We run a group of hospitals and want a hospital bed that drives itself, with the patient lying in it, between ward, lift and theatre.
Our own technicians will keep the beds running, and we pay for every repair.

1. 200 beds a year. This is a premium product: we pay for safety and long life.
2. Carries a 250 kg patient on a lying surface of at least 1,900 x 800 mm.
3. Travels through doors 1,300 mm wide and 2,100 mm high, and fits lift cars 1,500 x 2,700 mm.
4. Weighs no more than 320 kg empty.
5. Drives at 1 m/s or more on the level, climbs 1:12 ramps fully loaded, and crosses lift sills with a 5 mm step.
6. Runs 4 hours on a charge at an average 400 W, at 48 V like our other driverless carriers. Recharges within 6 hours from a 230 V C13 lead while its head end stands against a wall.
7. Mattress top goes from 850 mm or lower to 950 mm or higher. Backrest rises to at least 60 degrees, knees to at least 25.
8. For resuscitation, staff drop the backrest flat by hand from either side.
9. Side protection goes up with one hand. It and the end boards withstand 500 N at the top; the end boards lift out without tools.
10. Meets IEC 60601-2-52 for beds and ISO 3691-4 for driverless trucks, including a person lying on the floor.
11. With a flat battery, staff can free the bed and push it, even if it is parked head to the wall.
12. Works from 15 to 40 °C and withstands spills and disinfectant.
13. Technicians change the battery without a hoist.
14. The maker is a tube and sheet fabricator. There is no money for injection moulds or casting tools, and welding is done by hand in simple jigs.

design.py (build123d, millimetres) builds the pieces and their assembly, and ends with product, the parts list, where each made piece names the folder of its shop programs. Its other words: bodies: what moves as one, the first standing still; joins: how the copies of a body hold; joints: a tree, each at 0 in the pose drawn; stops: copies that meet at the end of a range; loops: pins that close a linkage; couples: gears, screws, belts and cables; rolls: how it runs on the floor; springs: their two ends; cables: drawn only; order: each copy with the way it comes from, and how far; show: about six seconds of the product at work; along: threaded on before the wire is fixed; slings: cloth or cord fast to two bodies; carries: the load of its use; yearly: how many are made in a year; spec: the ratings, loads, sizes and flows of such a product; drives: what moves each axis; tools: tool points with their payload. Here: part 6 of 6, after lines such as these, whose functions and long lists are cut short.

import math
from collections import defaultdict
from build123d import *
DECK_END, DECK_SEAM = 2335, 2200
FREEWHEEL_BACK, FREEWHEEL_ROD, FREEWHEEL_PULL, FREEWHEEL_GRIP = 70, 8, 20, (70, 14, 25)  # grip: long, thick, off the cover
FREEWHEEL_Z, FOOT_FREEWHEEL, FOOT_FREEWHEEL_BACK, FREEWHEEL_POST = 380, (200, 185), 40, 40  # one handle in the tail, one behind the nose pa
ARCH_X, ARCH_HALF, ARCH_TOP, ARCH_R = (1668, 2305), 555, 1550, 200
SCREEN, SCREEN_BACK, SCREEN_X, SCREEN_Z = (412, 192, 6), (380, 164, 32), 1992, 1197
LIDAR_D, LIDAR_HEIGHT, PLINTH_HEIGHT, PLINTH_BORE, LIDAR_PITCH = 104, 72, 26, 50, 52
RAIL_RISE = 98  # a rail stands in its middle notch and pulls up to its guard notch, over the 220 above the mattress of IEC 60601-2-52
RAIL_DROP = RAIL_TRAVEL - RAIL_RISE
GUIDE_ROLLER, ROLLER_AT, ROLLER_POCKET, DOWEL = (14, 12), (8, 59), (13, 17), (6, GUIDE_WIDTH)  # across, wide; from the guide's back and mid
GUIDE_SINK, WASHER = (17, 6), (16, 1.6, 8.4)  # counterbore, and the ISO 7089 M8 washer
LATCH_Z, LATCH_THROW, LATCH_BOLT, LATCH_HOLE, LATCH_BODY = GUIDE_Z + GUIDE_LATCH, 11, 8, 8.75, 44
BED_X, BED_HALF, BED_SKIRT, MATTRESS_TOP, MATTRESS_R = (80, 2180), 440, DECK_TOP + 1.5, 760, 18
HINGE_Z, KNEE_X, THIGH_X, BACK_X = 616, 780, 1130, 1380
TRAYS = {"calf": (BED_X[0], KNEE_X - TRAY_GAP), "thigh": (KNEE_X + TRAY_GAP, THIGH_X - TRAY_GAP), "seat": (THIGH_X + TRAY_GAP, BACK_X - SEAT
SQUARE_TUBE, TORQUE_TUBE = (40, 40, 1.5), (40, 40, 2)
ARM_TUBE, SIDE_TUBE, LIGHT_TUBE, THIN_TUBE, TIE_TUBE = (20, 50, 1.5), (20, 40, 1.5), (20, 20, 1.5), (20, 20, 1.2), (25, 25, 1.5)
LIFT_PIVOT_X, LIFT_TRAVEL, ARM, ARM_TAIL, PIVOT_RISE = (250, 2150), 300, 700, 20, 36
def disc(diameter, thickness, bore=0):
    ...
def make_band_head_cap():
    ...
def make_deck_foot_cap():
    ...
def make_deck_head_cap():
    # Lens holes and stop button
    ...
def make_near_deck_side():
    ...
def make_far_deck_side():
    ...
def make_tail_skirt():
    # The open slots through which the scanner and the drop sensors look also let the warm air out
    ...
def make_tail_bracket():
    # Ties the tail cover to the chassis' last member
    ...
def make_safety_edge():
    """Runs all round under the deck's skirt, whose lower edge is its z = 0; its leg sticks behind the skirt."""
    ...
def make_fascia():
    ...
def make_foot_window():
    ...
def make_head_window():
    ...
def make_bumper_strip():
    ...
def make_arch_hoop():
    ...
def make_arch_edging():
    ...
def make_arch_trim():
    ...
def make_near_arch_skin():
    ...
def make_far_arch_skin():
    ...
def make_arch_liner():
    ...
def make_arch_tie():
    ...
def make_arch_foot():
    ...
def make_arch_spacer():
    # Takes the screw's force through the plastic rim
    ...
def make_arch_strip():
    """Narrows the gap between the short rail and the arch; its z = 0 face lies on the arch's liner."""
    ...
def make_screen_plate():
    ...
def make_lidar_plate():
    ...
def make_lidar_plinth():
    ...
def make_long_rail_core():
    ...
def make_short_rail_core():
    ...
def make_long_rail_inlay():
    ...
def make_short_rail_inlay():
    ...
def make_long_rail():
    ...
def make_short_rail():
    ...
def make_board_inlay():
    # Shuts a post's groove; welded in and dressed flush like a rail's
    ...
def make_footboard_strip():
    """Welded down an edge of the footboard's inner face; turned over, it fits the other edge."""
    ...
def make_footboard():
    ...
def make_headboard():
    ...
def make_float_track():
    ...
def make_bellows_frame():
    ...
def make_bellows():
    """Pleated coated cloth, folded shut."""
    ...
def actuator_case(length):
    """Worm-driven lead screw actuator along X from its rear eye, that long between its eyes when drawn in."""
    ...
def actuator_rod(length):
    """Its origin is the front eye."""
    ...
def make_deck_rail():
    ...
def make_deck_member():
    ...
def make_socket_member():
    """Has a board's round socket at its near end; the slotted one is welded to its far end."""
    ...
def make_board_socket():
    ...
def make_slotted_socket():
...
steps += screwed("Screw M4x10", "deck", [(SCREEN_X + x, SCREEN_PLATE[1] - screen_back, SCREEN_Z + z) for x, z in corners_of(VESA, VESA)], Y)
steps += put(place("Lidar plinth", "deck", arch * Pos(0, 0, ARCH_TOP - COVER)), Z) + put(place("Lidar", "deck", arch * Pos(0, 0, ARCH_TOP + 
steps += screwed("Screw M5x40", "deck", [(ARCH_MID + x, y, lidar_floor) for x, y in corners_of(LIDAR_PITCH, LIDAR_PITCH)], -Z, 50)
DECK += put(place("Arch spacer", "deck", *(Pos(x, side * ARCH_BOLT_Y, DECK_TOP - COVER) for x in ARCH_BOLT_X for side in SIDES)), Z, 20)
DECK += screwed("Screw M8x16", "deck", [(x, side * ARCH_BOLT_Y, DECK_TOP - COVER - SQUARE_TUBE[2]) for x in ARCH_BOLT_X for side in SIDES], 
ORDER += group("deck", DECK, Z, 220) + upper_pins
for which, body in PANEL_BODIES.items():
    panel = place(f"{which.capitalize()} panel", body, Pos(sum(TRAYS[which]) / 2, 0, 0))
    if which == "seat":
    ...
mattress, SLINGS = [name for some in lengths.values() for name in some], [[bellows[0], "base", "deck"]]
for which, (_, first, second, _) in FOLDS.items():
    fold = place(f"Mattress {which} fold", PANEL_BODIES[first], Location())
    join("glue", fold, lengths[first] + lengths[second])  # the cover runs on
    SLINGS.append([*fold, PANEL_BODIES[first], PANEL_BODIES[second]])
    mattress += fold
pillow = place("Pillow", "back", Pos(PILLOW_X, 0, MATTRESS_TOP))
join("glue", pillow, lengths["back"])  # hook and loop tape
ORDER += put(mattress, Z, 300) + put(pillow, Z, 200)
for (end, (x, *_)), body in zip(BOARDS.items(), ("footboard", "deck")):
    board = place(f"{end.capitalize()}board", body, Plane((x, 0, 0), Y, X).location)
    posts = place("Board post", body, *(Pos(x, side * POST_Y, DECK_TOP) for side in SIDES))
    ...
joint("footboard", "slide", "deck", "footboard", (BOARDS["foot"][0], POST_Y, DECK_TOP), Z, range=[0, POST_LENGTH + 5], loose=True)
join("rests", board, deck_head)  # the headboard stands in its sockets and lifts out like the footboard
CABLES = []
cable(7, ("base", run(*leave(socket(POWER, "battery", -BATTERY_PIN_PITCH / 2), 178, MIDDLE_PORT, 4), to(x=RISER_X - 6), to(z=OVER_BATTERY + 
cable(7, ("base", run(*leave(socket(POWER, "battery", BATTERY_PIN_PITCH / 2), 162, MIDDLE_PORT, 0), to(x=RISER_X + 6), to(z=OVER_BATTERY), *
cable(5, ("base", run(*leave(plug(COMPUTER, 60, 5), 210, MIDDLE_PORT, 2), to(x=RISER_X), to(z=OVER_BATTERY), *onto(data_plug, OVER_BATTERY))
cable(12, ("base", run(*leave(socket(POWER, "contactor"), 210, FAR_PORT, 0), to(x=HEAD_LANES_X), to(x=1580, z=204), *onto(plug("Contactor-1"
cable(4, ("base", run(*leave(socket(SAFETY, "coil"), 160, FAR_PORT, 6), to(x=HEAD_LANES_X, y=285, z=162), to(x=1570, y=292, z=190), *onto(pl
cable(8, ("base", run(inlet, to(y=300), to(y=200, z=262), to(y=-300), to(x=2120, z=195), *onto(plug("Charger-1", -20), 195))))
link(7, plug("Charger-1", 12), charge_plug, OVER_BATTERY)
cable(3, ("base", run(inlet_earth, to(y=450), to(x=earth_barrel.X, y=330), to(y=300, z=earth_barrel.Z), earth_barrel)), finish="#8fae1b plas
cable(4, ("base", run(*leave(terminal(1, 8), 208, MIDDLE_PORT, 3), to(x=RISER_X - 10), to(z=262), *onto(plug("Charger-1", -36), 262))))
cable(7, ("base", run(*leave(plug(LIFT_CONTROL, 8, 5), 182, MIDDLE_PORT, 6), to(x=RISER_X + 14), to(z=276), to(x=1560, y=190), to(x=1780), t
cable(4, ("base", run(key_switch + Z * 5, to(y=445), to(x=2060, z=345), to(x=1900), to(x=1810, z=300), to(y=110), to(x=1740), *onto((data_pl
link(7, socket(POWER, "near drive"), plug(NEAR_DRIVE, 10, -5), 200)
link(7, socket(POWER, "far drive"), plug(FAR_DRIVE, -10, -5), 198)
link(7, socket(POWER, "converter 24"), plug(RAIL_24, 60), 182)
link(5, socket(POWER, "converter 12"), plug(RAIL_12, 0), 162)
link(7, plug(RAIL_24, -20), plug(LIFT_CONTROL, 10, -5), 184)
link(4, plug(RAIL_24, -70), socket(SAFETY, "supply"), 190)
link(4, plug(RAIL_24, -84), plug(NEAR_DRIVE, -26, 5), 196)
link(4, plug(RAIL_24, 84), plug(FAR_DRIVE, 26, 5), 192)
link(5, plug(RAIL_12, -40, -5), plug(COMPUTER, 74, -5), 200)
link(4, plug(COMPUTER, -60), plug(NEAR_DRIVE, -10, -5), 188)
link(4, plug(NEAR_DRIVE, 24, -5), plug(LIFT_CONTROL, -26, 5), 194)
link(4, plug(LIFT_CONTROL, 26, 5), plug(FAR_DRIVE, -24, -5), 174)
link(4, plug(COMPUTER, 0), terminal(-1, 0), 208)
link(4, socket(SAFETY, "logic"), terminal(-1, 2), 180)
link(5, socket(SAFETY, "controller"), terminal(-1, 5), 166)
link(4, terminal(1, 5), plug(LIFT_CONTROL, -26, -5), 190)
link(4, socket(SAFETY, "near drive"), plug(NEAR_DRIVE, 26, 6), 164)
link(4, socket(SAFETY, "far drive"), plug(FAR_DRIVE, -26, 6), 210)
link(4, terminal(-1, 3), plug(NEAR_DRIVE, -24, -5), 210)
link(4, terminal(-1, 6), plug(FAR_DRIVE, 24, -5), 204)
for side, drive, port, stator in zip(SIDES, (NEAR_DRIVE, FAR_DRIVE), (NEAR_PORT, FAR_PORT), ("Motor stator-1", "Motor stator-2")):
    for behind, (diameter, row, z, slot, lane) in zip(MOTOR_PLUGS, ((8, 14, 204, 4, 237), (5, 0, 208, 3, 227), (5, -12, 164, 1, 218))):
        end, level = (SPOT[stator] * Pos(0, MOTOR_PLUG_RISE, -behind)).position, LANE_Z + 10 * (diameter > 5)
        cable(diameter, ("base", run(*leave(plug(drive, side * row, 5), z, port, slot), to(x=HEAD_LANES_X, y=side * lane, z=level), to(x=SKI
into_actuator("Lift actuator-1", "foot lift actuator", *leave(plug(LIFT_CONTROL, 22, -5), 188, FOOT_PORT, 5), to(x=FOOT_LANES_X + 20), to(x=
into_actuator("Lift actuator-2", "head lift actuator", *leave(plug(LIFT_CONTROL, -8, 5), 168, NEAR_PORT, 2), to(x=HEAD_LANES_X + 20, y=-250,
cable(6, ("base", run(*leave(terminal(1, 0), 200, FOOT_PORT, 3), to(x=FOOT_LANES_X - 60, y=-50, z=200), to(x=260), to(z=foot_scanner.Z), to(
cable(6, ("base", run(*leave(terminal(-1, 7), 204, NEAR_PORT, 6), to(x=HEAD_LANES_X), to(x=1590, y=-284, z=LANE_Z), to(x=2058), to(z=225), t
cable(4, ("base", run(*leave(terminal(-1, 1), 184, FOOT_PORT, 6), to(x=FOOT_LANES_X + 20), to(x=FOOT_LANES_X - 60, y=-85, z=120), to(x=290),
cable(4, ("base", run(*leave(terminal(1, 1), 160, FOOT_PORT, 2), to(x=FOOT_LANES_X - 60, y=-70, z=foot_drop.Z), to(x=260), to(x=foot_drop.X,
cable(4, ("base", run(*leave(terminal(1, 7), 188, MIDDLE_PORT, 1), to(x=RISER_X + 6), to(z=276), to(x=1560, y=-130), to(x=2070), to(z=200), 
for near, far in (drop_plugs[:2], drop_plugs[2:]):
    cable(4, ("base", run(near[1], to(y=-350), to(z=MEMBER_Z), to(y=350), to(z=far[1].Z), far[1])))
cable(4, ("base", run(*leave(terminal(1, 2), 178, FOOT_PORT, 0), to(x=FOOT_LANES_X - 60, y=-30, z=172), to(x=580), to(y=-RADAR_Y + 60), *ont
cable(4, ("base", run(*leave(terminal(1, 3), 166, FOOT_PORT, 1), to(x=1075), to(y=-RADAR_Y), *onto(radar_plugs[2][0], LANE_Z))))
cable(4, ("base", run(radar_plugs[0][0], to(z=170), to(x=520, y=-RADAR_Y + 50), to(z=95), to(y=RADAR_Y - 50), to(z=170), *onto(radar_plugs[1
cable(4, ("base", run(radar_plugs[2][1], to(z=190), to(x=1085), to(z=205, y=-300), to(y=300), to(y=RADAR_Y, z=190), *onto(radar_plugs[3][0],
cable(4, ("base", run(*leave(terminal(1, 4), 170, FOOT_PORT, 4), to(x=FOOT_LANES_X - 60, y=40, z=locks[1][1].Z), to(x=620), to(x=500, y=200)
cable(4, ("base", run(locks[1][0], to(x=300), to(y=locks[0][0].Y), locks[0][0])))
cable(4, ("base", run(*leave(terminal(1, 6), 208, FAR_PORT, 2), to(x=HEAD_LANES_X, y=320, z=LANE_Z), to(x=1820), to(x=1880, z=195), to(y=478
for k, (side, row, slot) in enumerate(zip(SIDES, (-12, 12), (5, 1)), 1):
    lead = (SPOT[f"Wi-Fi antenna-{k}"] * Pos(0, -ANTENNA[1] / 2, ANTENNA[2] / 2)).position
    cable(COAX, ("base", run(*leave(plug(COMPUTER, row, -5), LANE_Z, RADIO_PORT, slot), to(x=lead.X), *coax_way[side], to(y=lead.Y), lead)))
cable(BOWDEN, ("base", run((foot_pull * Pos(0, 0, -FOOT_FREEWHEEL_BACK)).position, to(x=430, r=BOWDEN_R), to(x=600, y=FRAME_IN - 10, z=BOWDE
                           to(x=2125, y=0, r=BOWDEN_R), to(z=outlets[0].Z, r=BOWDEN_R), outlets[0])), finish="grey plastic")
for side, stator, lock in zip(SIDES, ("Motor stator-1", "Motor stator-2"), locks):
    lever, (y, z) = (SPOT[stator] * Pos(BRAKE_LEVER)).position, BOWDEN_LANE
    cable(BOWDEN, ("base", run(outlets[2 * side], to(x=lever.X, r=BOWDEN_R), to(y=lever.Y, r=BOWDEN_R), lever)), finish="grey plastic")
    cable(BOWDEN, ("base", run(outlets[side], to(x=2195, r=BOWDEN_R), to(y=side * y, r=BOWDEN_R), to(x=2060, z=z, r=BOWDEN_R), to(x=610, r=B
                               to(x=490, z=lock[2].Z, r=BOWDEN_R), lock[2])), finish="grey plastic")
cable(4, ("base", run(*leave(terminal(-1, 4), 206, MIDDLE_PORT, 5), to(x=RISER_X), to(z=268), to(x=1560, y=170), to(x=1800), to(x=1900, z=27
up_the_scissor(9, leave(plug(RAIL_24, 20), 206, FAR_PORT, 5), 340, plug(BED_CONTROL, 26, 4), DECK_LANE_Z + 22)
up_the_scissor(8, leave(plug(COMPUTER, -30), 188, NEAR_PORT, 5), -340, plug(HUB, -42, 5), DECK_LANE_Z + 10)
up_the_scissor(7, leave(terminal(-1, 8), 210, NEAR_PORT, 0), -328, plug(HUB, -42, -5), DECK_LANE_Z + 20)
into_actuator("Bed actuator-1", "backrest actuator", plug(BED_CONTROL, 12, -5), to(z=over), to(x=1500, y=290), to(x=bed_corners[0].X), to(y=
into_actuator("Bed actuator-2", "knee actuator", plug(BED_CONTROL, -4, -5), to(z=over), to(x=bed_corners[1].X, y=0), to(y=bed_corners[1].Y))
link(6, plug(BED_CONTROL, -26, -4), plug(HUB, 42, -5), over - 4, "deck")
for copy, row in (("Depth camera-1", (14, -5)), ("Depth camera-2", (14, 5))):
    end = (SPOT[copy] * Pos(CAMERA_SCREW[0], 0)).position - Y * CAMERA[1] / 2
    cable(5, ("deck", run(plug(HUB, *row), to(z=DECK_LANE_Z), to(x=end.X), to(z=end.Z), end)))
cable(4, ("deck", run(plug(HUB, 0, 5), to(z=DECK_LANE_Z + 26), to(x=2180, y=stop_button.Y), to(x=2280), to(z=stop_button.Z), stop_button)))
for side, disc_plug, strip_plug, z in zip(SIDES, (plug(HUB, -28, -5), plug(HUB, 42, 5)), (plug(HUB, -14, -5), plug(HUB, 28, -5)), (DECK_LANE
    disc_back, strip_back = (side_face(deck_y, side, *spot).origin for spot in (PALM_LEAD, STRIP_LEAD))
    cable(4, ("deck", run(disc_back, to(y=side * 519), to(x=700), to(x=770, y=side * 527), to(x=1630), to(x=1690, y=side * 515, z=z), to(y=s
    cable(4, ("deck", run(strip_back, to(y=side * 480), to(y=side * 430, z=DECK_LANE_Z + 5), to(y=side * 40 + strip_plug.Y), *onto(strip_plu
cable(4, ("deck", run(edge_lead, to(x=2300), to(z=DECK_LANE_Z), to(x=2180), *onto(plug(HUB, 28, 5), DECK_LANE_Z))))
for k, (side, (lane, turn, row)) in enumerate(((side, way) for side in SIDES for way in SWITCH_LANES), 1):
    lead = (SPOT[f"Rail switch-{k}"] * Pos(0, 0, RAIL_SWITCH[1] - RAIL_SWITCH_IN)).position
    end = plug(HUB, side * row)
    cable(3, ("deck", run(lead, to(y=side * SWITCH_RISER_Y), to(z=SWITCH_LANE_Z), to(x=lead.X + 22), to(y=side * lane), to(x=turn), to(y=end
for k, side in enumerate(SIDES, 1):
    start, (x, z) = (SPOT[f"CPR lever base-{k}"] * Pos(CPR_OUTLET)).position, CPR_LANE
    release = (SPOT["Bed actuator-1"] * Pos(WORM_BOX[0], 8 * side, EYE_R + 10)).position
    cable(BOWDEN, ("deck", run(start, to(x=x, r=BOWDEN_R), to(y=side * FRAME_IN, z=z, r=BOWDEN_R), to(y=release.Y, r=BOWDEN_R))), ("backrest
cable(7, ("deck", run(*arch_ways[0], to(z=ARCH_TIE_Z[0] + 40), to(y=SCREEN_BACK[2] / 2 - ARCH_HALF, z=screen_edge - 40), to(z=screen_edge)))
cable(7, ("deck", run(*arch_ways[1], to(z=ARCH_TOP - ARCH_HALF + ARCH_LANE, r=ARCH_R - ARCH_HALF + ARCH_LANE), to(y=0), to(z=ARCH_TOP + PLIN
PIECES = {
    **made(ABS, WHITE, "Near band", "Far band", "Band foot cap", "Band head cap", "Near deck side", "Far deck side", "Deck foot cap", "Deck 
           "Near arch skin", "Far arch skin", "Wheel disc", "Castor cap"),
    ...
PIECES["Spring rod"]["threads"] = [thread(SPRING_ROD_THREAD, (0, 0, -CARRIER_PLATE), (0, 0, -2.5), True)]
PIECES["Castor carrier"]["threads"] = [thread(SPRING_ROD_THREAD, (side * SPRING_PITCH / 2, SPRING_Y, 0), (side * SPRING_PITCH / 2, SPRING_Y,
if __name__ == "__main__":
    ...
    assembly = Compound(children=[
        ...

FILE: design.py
        *copies("Band head cap", make_band_head_cap()),  # Band head cap
        *copies("Tail skirt", make_tail_skirt()),  # Tail skirt
        *copies("Mains inlet", make_mains_inlet()),  # Mains inlet
        *copies("Panel nut", make_panel_nut()),  # Panel nut
        *copies("Key switch", make_key_switch()),  # Key switch
        *copies("Service socket", make_service_socket()),  # Service socket
        *copies("Freewheel control", freewheel_control(FREEWHEEL_BACK)),  # Freewheel control
        *copies("Freewheel handle", freewheel_handle(FREEWHEEL_BACK)),  # Freewheel handle
        *copies("Foot freewheel control", freewheel_control(FOOT_FREEWHEEL_BACK)),  # Foot freewheel control
        *copies("Foot freewheel handle", freewheel_handle(FOOT_FREEWHEEL_BACK)),  # Foot freewheel handle
        *copies("Tail bracket", make_tail_bracket()),  # Tail bracket
        *copies("Lift guard bellows", make_bellows()),  # Lift guard bellows
        *copies("Deck rail", make_deck_rail()),  # Deck rail
        *copies("Socket member", make_socket_member()),  # Socket member
        *copies("Deck member", make_deck_member()),  # Deck member
        *copies("Camera plate", make_camera_plate()),  # Camera plate
        *copies("Deck shelf", make_deck_shelf()),  # Deck shelf
        *copies("Float track", make_float_track()),  # Float track
        *copies("Seat plate", make_seat_plate()),  # Seat plate
        *copies("Calf track", make_calf_track()),  # Calf track
        *copies("Cap post", make_cap_post()),  # Cap post
        *copies("Outrigger", make_outrigger()),  # Outrigger
        *copies("Back stop", make_back_stop()),  # Back stop
        *copies("Thigh stop", make_thigh_stop()),  # Thigh stop
        *copies("Guide plate", make_guide_plate()),  # Guide plate
        *copies("Rim tube", make_rim_tube()),  # Rim tube
        *copies("Board socket", make_board_socket()),  # Board socket
        *copies("Slotted socket", make_slotted_socket()),  # Slotted socket
        *copies("Bed anchor", make_bed_anchor()),  # Bed anchor
        *copies("Seat slat", make_seat_slat()),  # Seat slat
        *copies("Outer slat", make_outer_slat()),  # Outer slat
        *copies("Tube plug 40x40", tube_plug(SQUARE_TUBE)),  # Tube plug 40x40
        *copies("Tube plug 20x20", tube_plug(LIGHT_TUBE)),  # Tube plug 20x20
        *copies("Long rail balancer", make_balancer()),  # Long rail balancer
        *copies("Long rail balancer tape", make_balancer_tape()),  # Long rail balancer tape
        *copies("Short rail balancer", make_balancer()),  # Short rail balancer
        *copies("Short rail balancer tape", make_balancer_tape()),  # Short rail balancer tape
        *copies("Bellows frame", make_bellows_frame()),  # Bellows frame
        *copies("Depth camera", make_camera()),  # Depth camera
        *copies("Deck hub", electric_unit("Deck hub")),  # Deck hub
        *copies("Rail guide", make_rail_guide()),  # Rail guide
        *copies("Guide roller", make_guide_roller()),  # Guide roller
        *copies("Dowel 6x50", disc(*DOWEL)),  # Dowel 6x50
        *copies("Guide shim", make_guide_shim()),  # Guide shim
        *copies("Washer M8", disc(*WASHER)),  # Washer M8
        *copies("Screw M8x30", button_screw(8, 30)),  # Screw M8x30
        *copies("Rail switch", make_rail_switch()),  # Rail switch
        *copies("Rail magnet", make_rail_magnet()),  # Rail magnet
        *copies("Rail latch", make_latch_body()),  # Rail latch
        *copies("Rail latch bolt", make_latch_bolt()),  # Rail latch bolt
        *copies("Near deck side", make_near_deck_side()),  # Near deck side
        *copies("Bumper strip", make_bumper_strip()),  # Bumper strip
        *copies("Stop disc", make_stop_disc()),  # Stop disc
        *copies("Far deck side", make_far_deck_side()),  # Far deck side
        *copies("Deck foot cap", make_deck_foot_cap()),  # Deck foot cap
        *copies("Fascia", make_fascia()),  # Fascia
        *copies("Foot window", make_foot_window()),  # Foot window
        *copies("Deck head cap", make_deck_head_cap()),  # Deck head cap
        *copies("Head window", make_head_window()),  # Head window
        *copies("Stop button", make_stop_button()),  # Stop button
        *copies("Screw M5x10", button_screw(5, 10)),  # Screw M5x10
        *copies("Deck floor", make_deck_floor()),  # Deck floor
        *copies("Safety edge", make_safety_edge()),  # Safety edge
        *copies("Long rail", make_long_rail()),  # Long rail
        *copies("Long rail core", make_long_rail_core()),  # Long rail core
        *copies("Long rail inlay", make_long_rail_inlay()),  # Long rail inlay
        *copies("Screw M6x20", cap_screw(6, 20)),  # Screw M6x20
        *copies("Short rail", make_short_rail()),  # Short rail
        *copies("Short rail core", make_short_rail_core()),  # Short rail core
        *copies("Short rail inlay", make_short_rail_inlay()),  # Short rail inlay
        *copies("Back arm", make_back_arm()),  # Back arm
        *copies("Back side", make_back_side()),  # Back side
        *copies("Torque tube", make_torque_tube()),  # Torque tube
        *copies("Inner slat", make_inner_slat()),  # Inner slat
        *copies("Back slat", make_back_slat()),  # Back slat
        *copies("Lever", make_lever()),  # Lever
        *copies("Tube plug 20x40", tube_plug(SIDE_TUBE)),  # Tube plug 20x40
        *copies("CPR lever base", make_cpr_lever_base()),  # CPR lever base
        *copies("CPR lever", make_cpr_lever()),  # CPR lever
        *copies("Long tapping screw", tapping_screw(38)),  # Long tapping screw
        *copies("Bed actuator", actuator_case(BED_LENGTH)),  # Bed actuator
        *copies("Bed actuator rod", actuator_rod(BED_LENGTH)),  # Bed actuator rod
        *copies("Thigh side", make_thigh_side()),  # Thigh side
        *copies("Calf side", make_calf_side()),  # Calf side
        *copies("Calf leg", make_calf_leg()),  # Calf leg
        *copies("Arch hoop", make_arch_hoop()),  # Arch hoop
        *copies("Arch tie", make_arch_tie()),  # Arch tie
        *copies("Arch foot", make_arch_foot()),  # Arch foot
        *copies("Screen plate", make_screen_plate()),  # Screen plate
        *copies("Lidar plate", make_lidar_plate()),  # Lidar plate
        *copies("Near arch skin", make_near_arch_skin()),  # Near arch skin
        *copies("Far arch skin", make_far_arch_skin()),  # Far arch skin
        *copies("Arch liner", make_arch_liner()),  # Arch liner
        *copies("Arch edging", make_arch_edging()),  # Arch edging
        *copies("Arch trim", make_arch_trim()),  # Arch trim
        *copies("Touch screen", make_screen()),  # Touch screen
        *copies("Lidar plinth", make_lidar_plinth()),  # Lidar plinth
        *copies("Lidar", make_lidar()),  # Lidar
        *copies("Screw M5x40", cap_screw(5, 40)),  # Screw M5x40
        *copies("Arch spacer", make_arch_spacer()),  # Arch spacer
        *copies("Arch strip", make_arch_strip()),  # Arch strip
        *copies("Calf panel", make_calf_panel()),  # Calf panel
        *copies("Thigh panel", make_thigh_panel()),  # Thigh panel
        *copies("Seat panel", make_seat_panel()),  # Seat panel
        *copies("Back panel", make_back_panel()),  # Back panel
        *copies("Calf flap", make_calf_flap()),  # Calf flap
        *copies("Thigh flap", make_thigh_flap()),  # Thigh flap
        *copies("Back flap", make_back_flap()),  # Back flap
        *copies("Calf mattress", make_calf_mattress()),  # Calf mattress
        *copies("Thigh mattress", make_thigh_mattress()),  # Thigh mattress
        *copies("Seat mattress", make_seat_mattress()),  # Seat mattress
        *copies("Back mattress", make_back_mattress()),  # Back mattress
        *copies("Mattress knee fold", mattress_fold("knee")),  # Mattress knee fold
        *copies("Mattress thigh fold", mattress_fold("thigh")),  # Mattress thigh fold
        *copies("Mattress back fold", mattress_fold("back")),  # Mattress back fold
        *copies("Pillow", make_pillow()),  # Pillow
        *copies("Footboard", make_footboard()),  # Footboard
        *copies("Board post", make_board_post()),  # Board post
        *copies("Board inlay", make_board_inlay()),  # Board inlay
        *copies("Footboard strip", make_footboard_strip()),  # Footboard strip
        *copies("Headboard", make_headboard()),  # Headboard
    ])

product = {
    "name": "Self-driving hospital patient bed",
    "yearly": 200,
    "pieces": PIECES,
    "bodies": dict(BODIES),
    "joins": JOINS,
    "joints": JOINTS,
    "loops": LOOPS,
    "stops": STOPS,
    "couples": COUPLES,
    "drives": DRIVES,
    "springs": SPRINGS,
    "slings": SLINGS,
    "rolls": {"along": [-1, 0, 0], "wheels": ROLLING},
    "cables": CABLES,
    "order": ORDER,
    "tools": [{"on": "Seat panel-1", "at": [(THIGH_X + BACK_X) / 2, 0, MATTRESS_TOP], "payload_kg": 250}],
    "carries": [{"on": [f"{which.capitalize()} panel-1" for which in TRAYS], "newtons": 2450}],
    "show": [
        {"move": dict.fromkeys(NEAR_LATCHES + FAR_LATCHES, LATCH_THROW), "seconds": 0.2},
        {"move": dict.fromkeys(NEAR_RAILS + FAR_RAILS, -RAIL_RISE), "seconds": 0.5},
        {"move": dict.fromkeys(NEAR_LATCHES + FAR_LATCHES, 0), "seconds": 0.2},
        {"move": {"roll": 700}, "seconds": 1.1},
        {"move": dict.fromkeys(NEAR_LATCHES, LATCH_THROW), "seconds": 0.2},
        {"move": {"lift": LIFT_TRAVEL, **dict.fromkeys(NEAR_RAILS, RAIL_DROP)}, "seconds": 1.3},
        {"move": {"backrest": 60, "knee": 25}, "seconds": 1},
        {"move": {"backrest": 0, "knee": 0, **dict.fromkeys(NEAR_RAILS, -RAIL_RISE)}, "seconds": 1.1},
        {"move": {"lift": 0, **dict.fromkeys(NEAR_LATCHES, 0)}, "seconds": 0.8},
        {"move": {"roll": 0}, "seconds": 1},
    ],
    "spec": {
        "size": [DECK_END + 24, 2 * ARCH_HALF + SCREEN[2], ARCH_TOP + PLINTH_HEIGHT + LIDAR_HEIGHT],
        "grams": 250000,
        "volts": 48,
        "watts": 400,
        "run_hours": 4,
    },
}
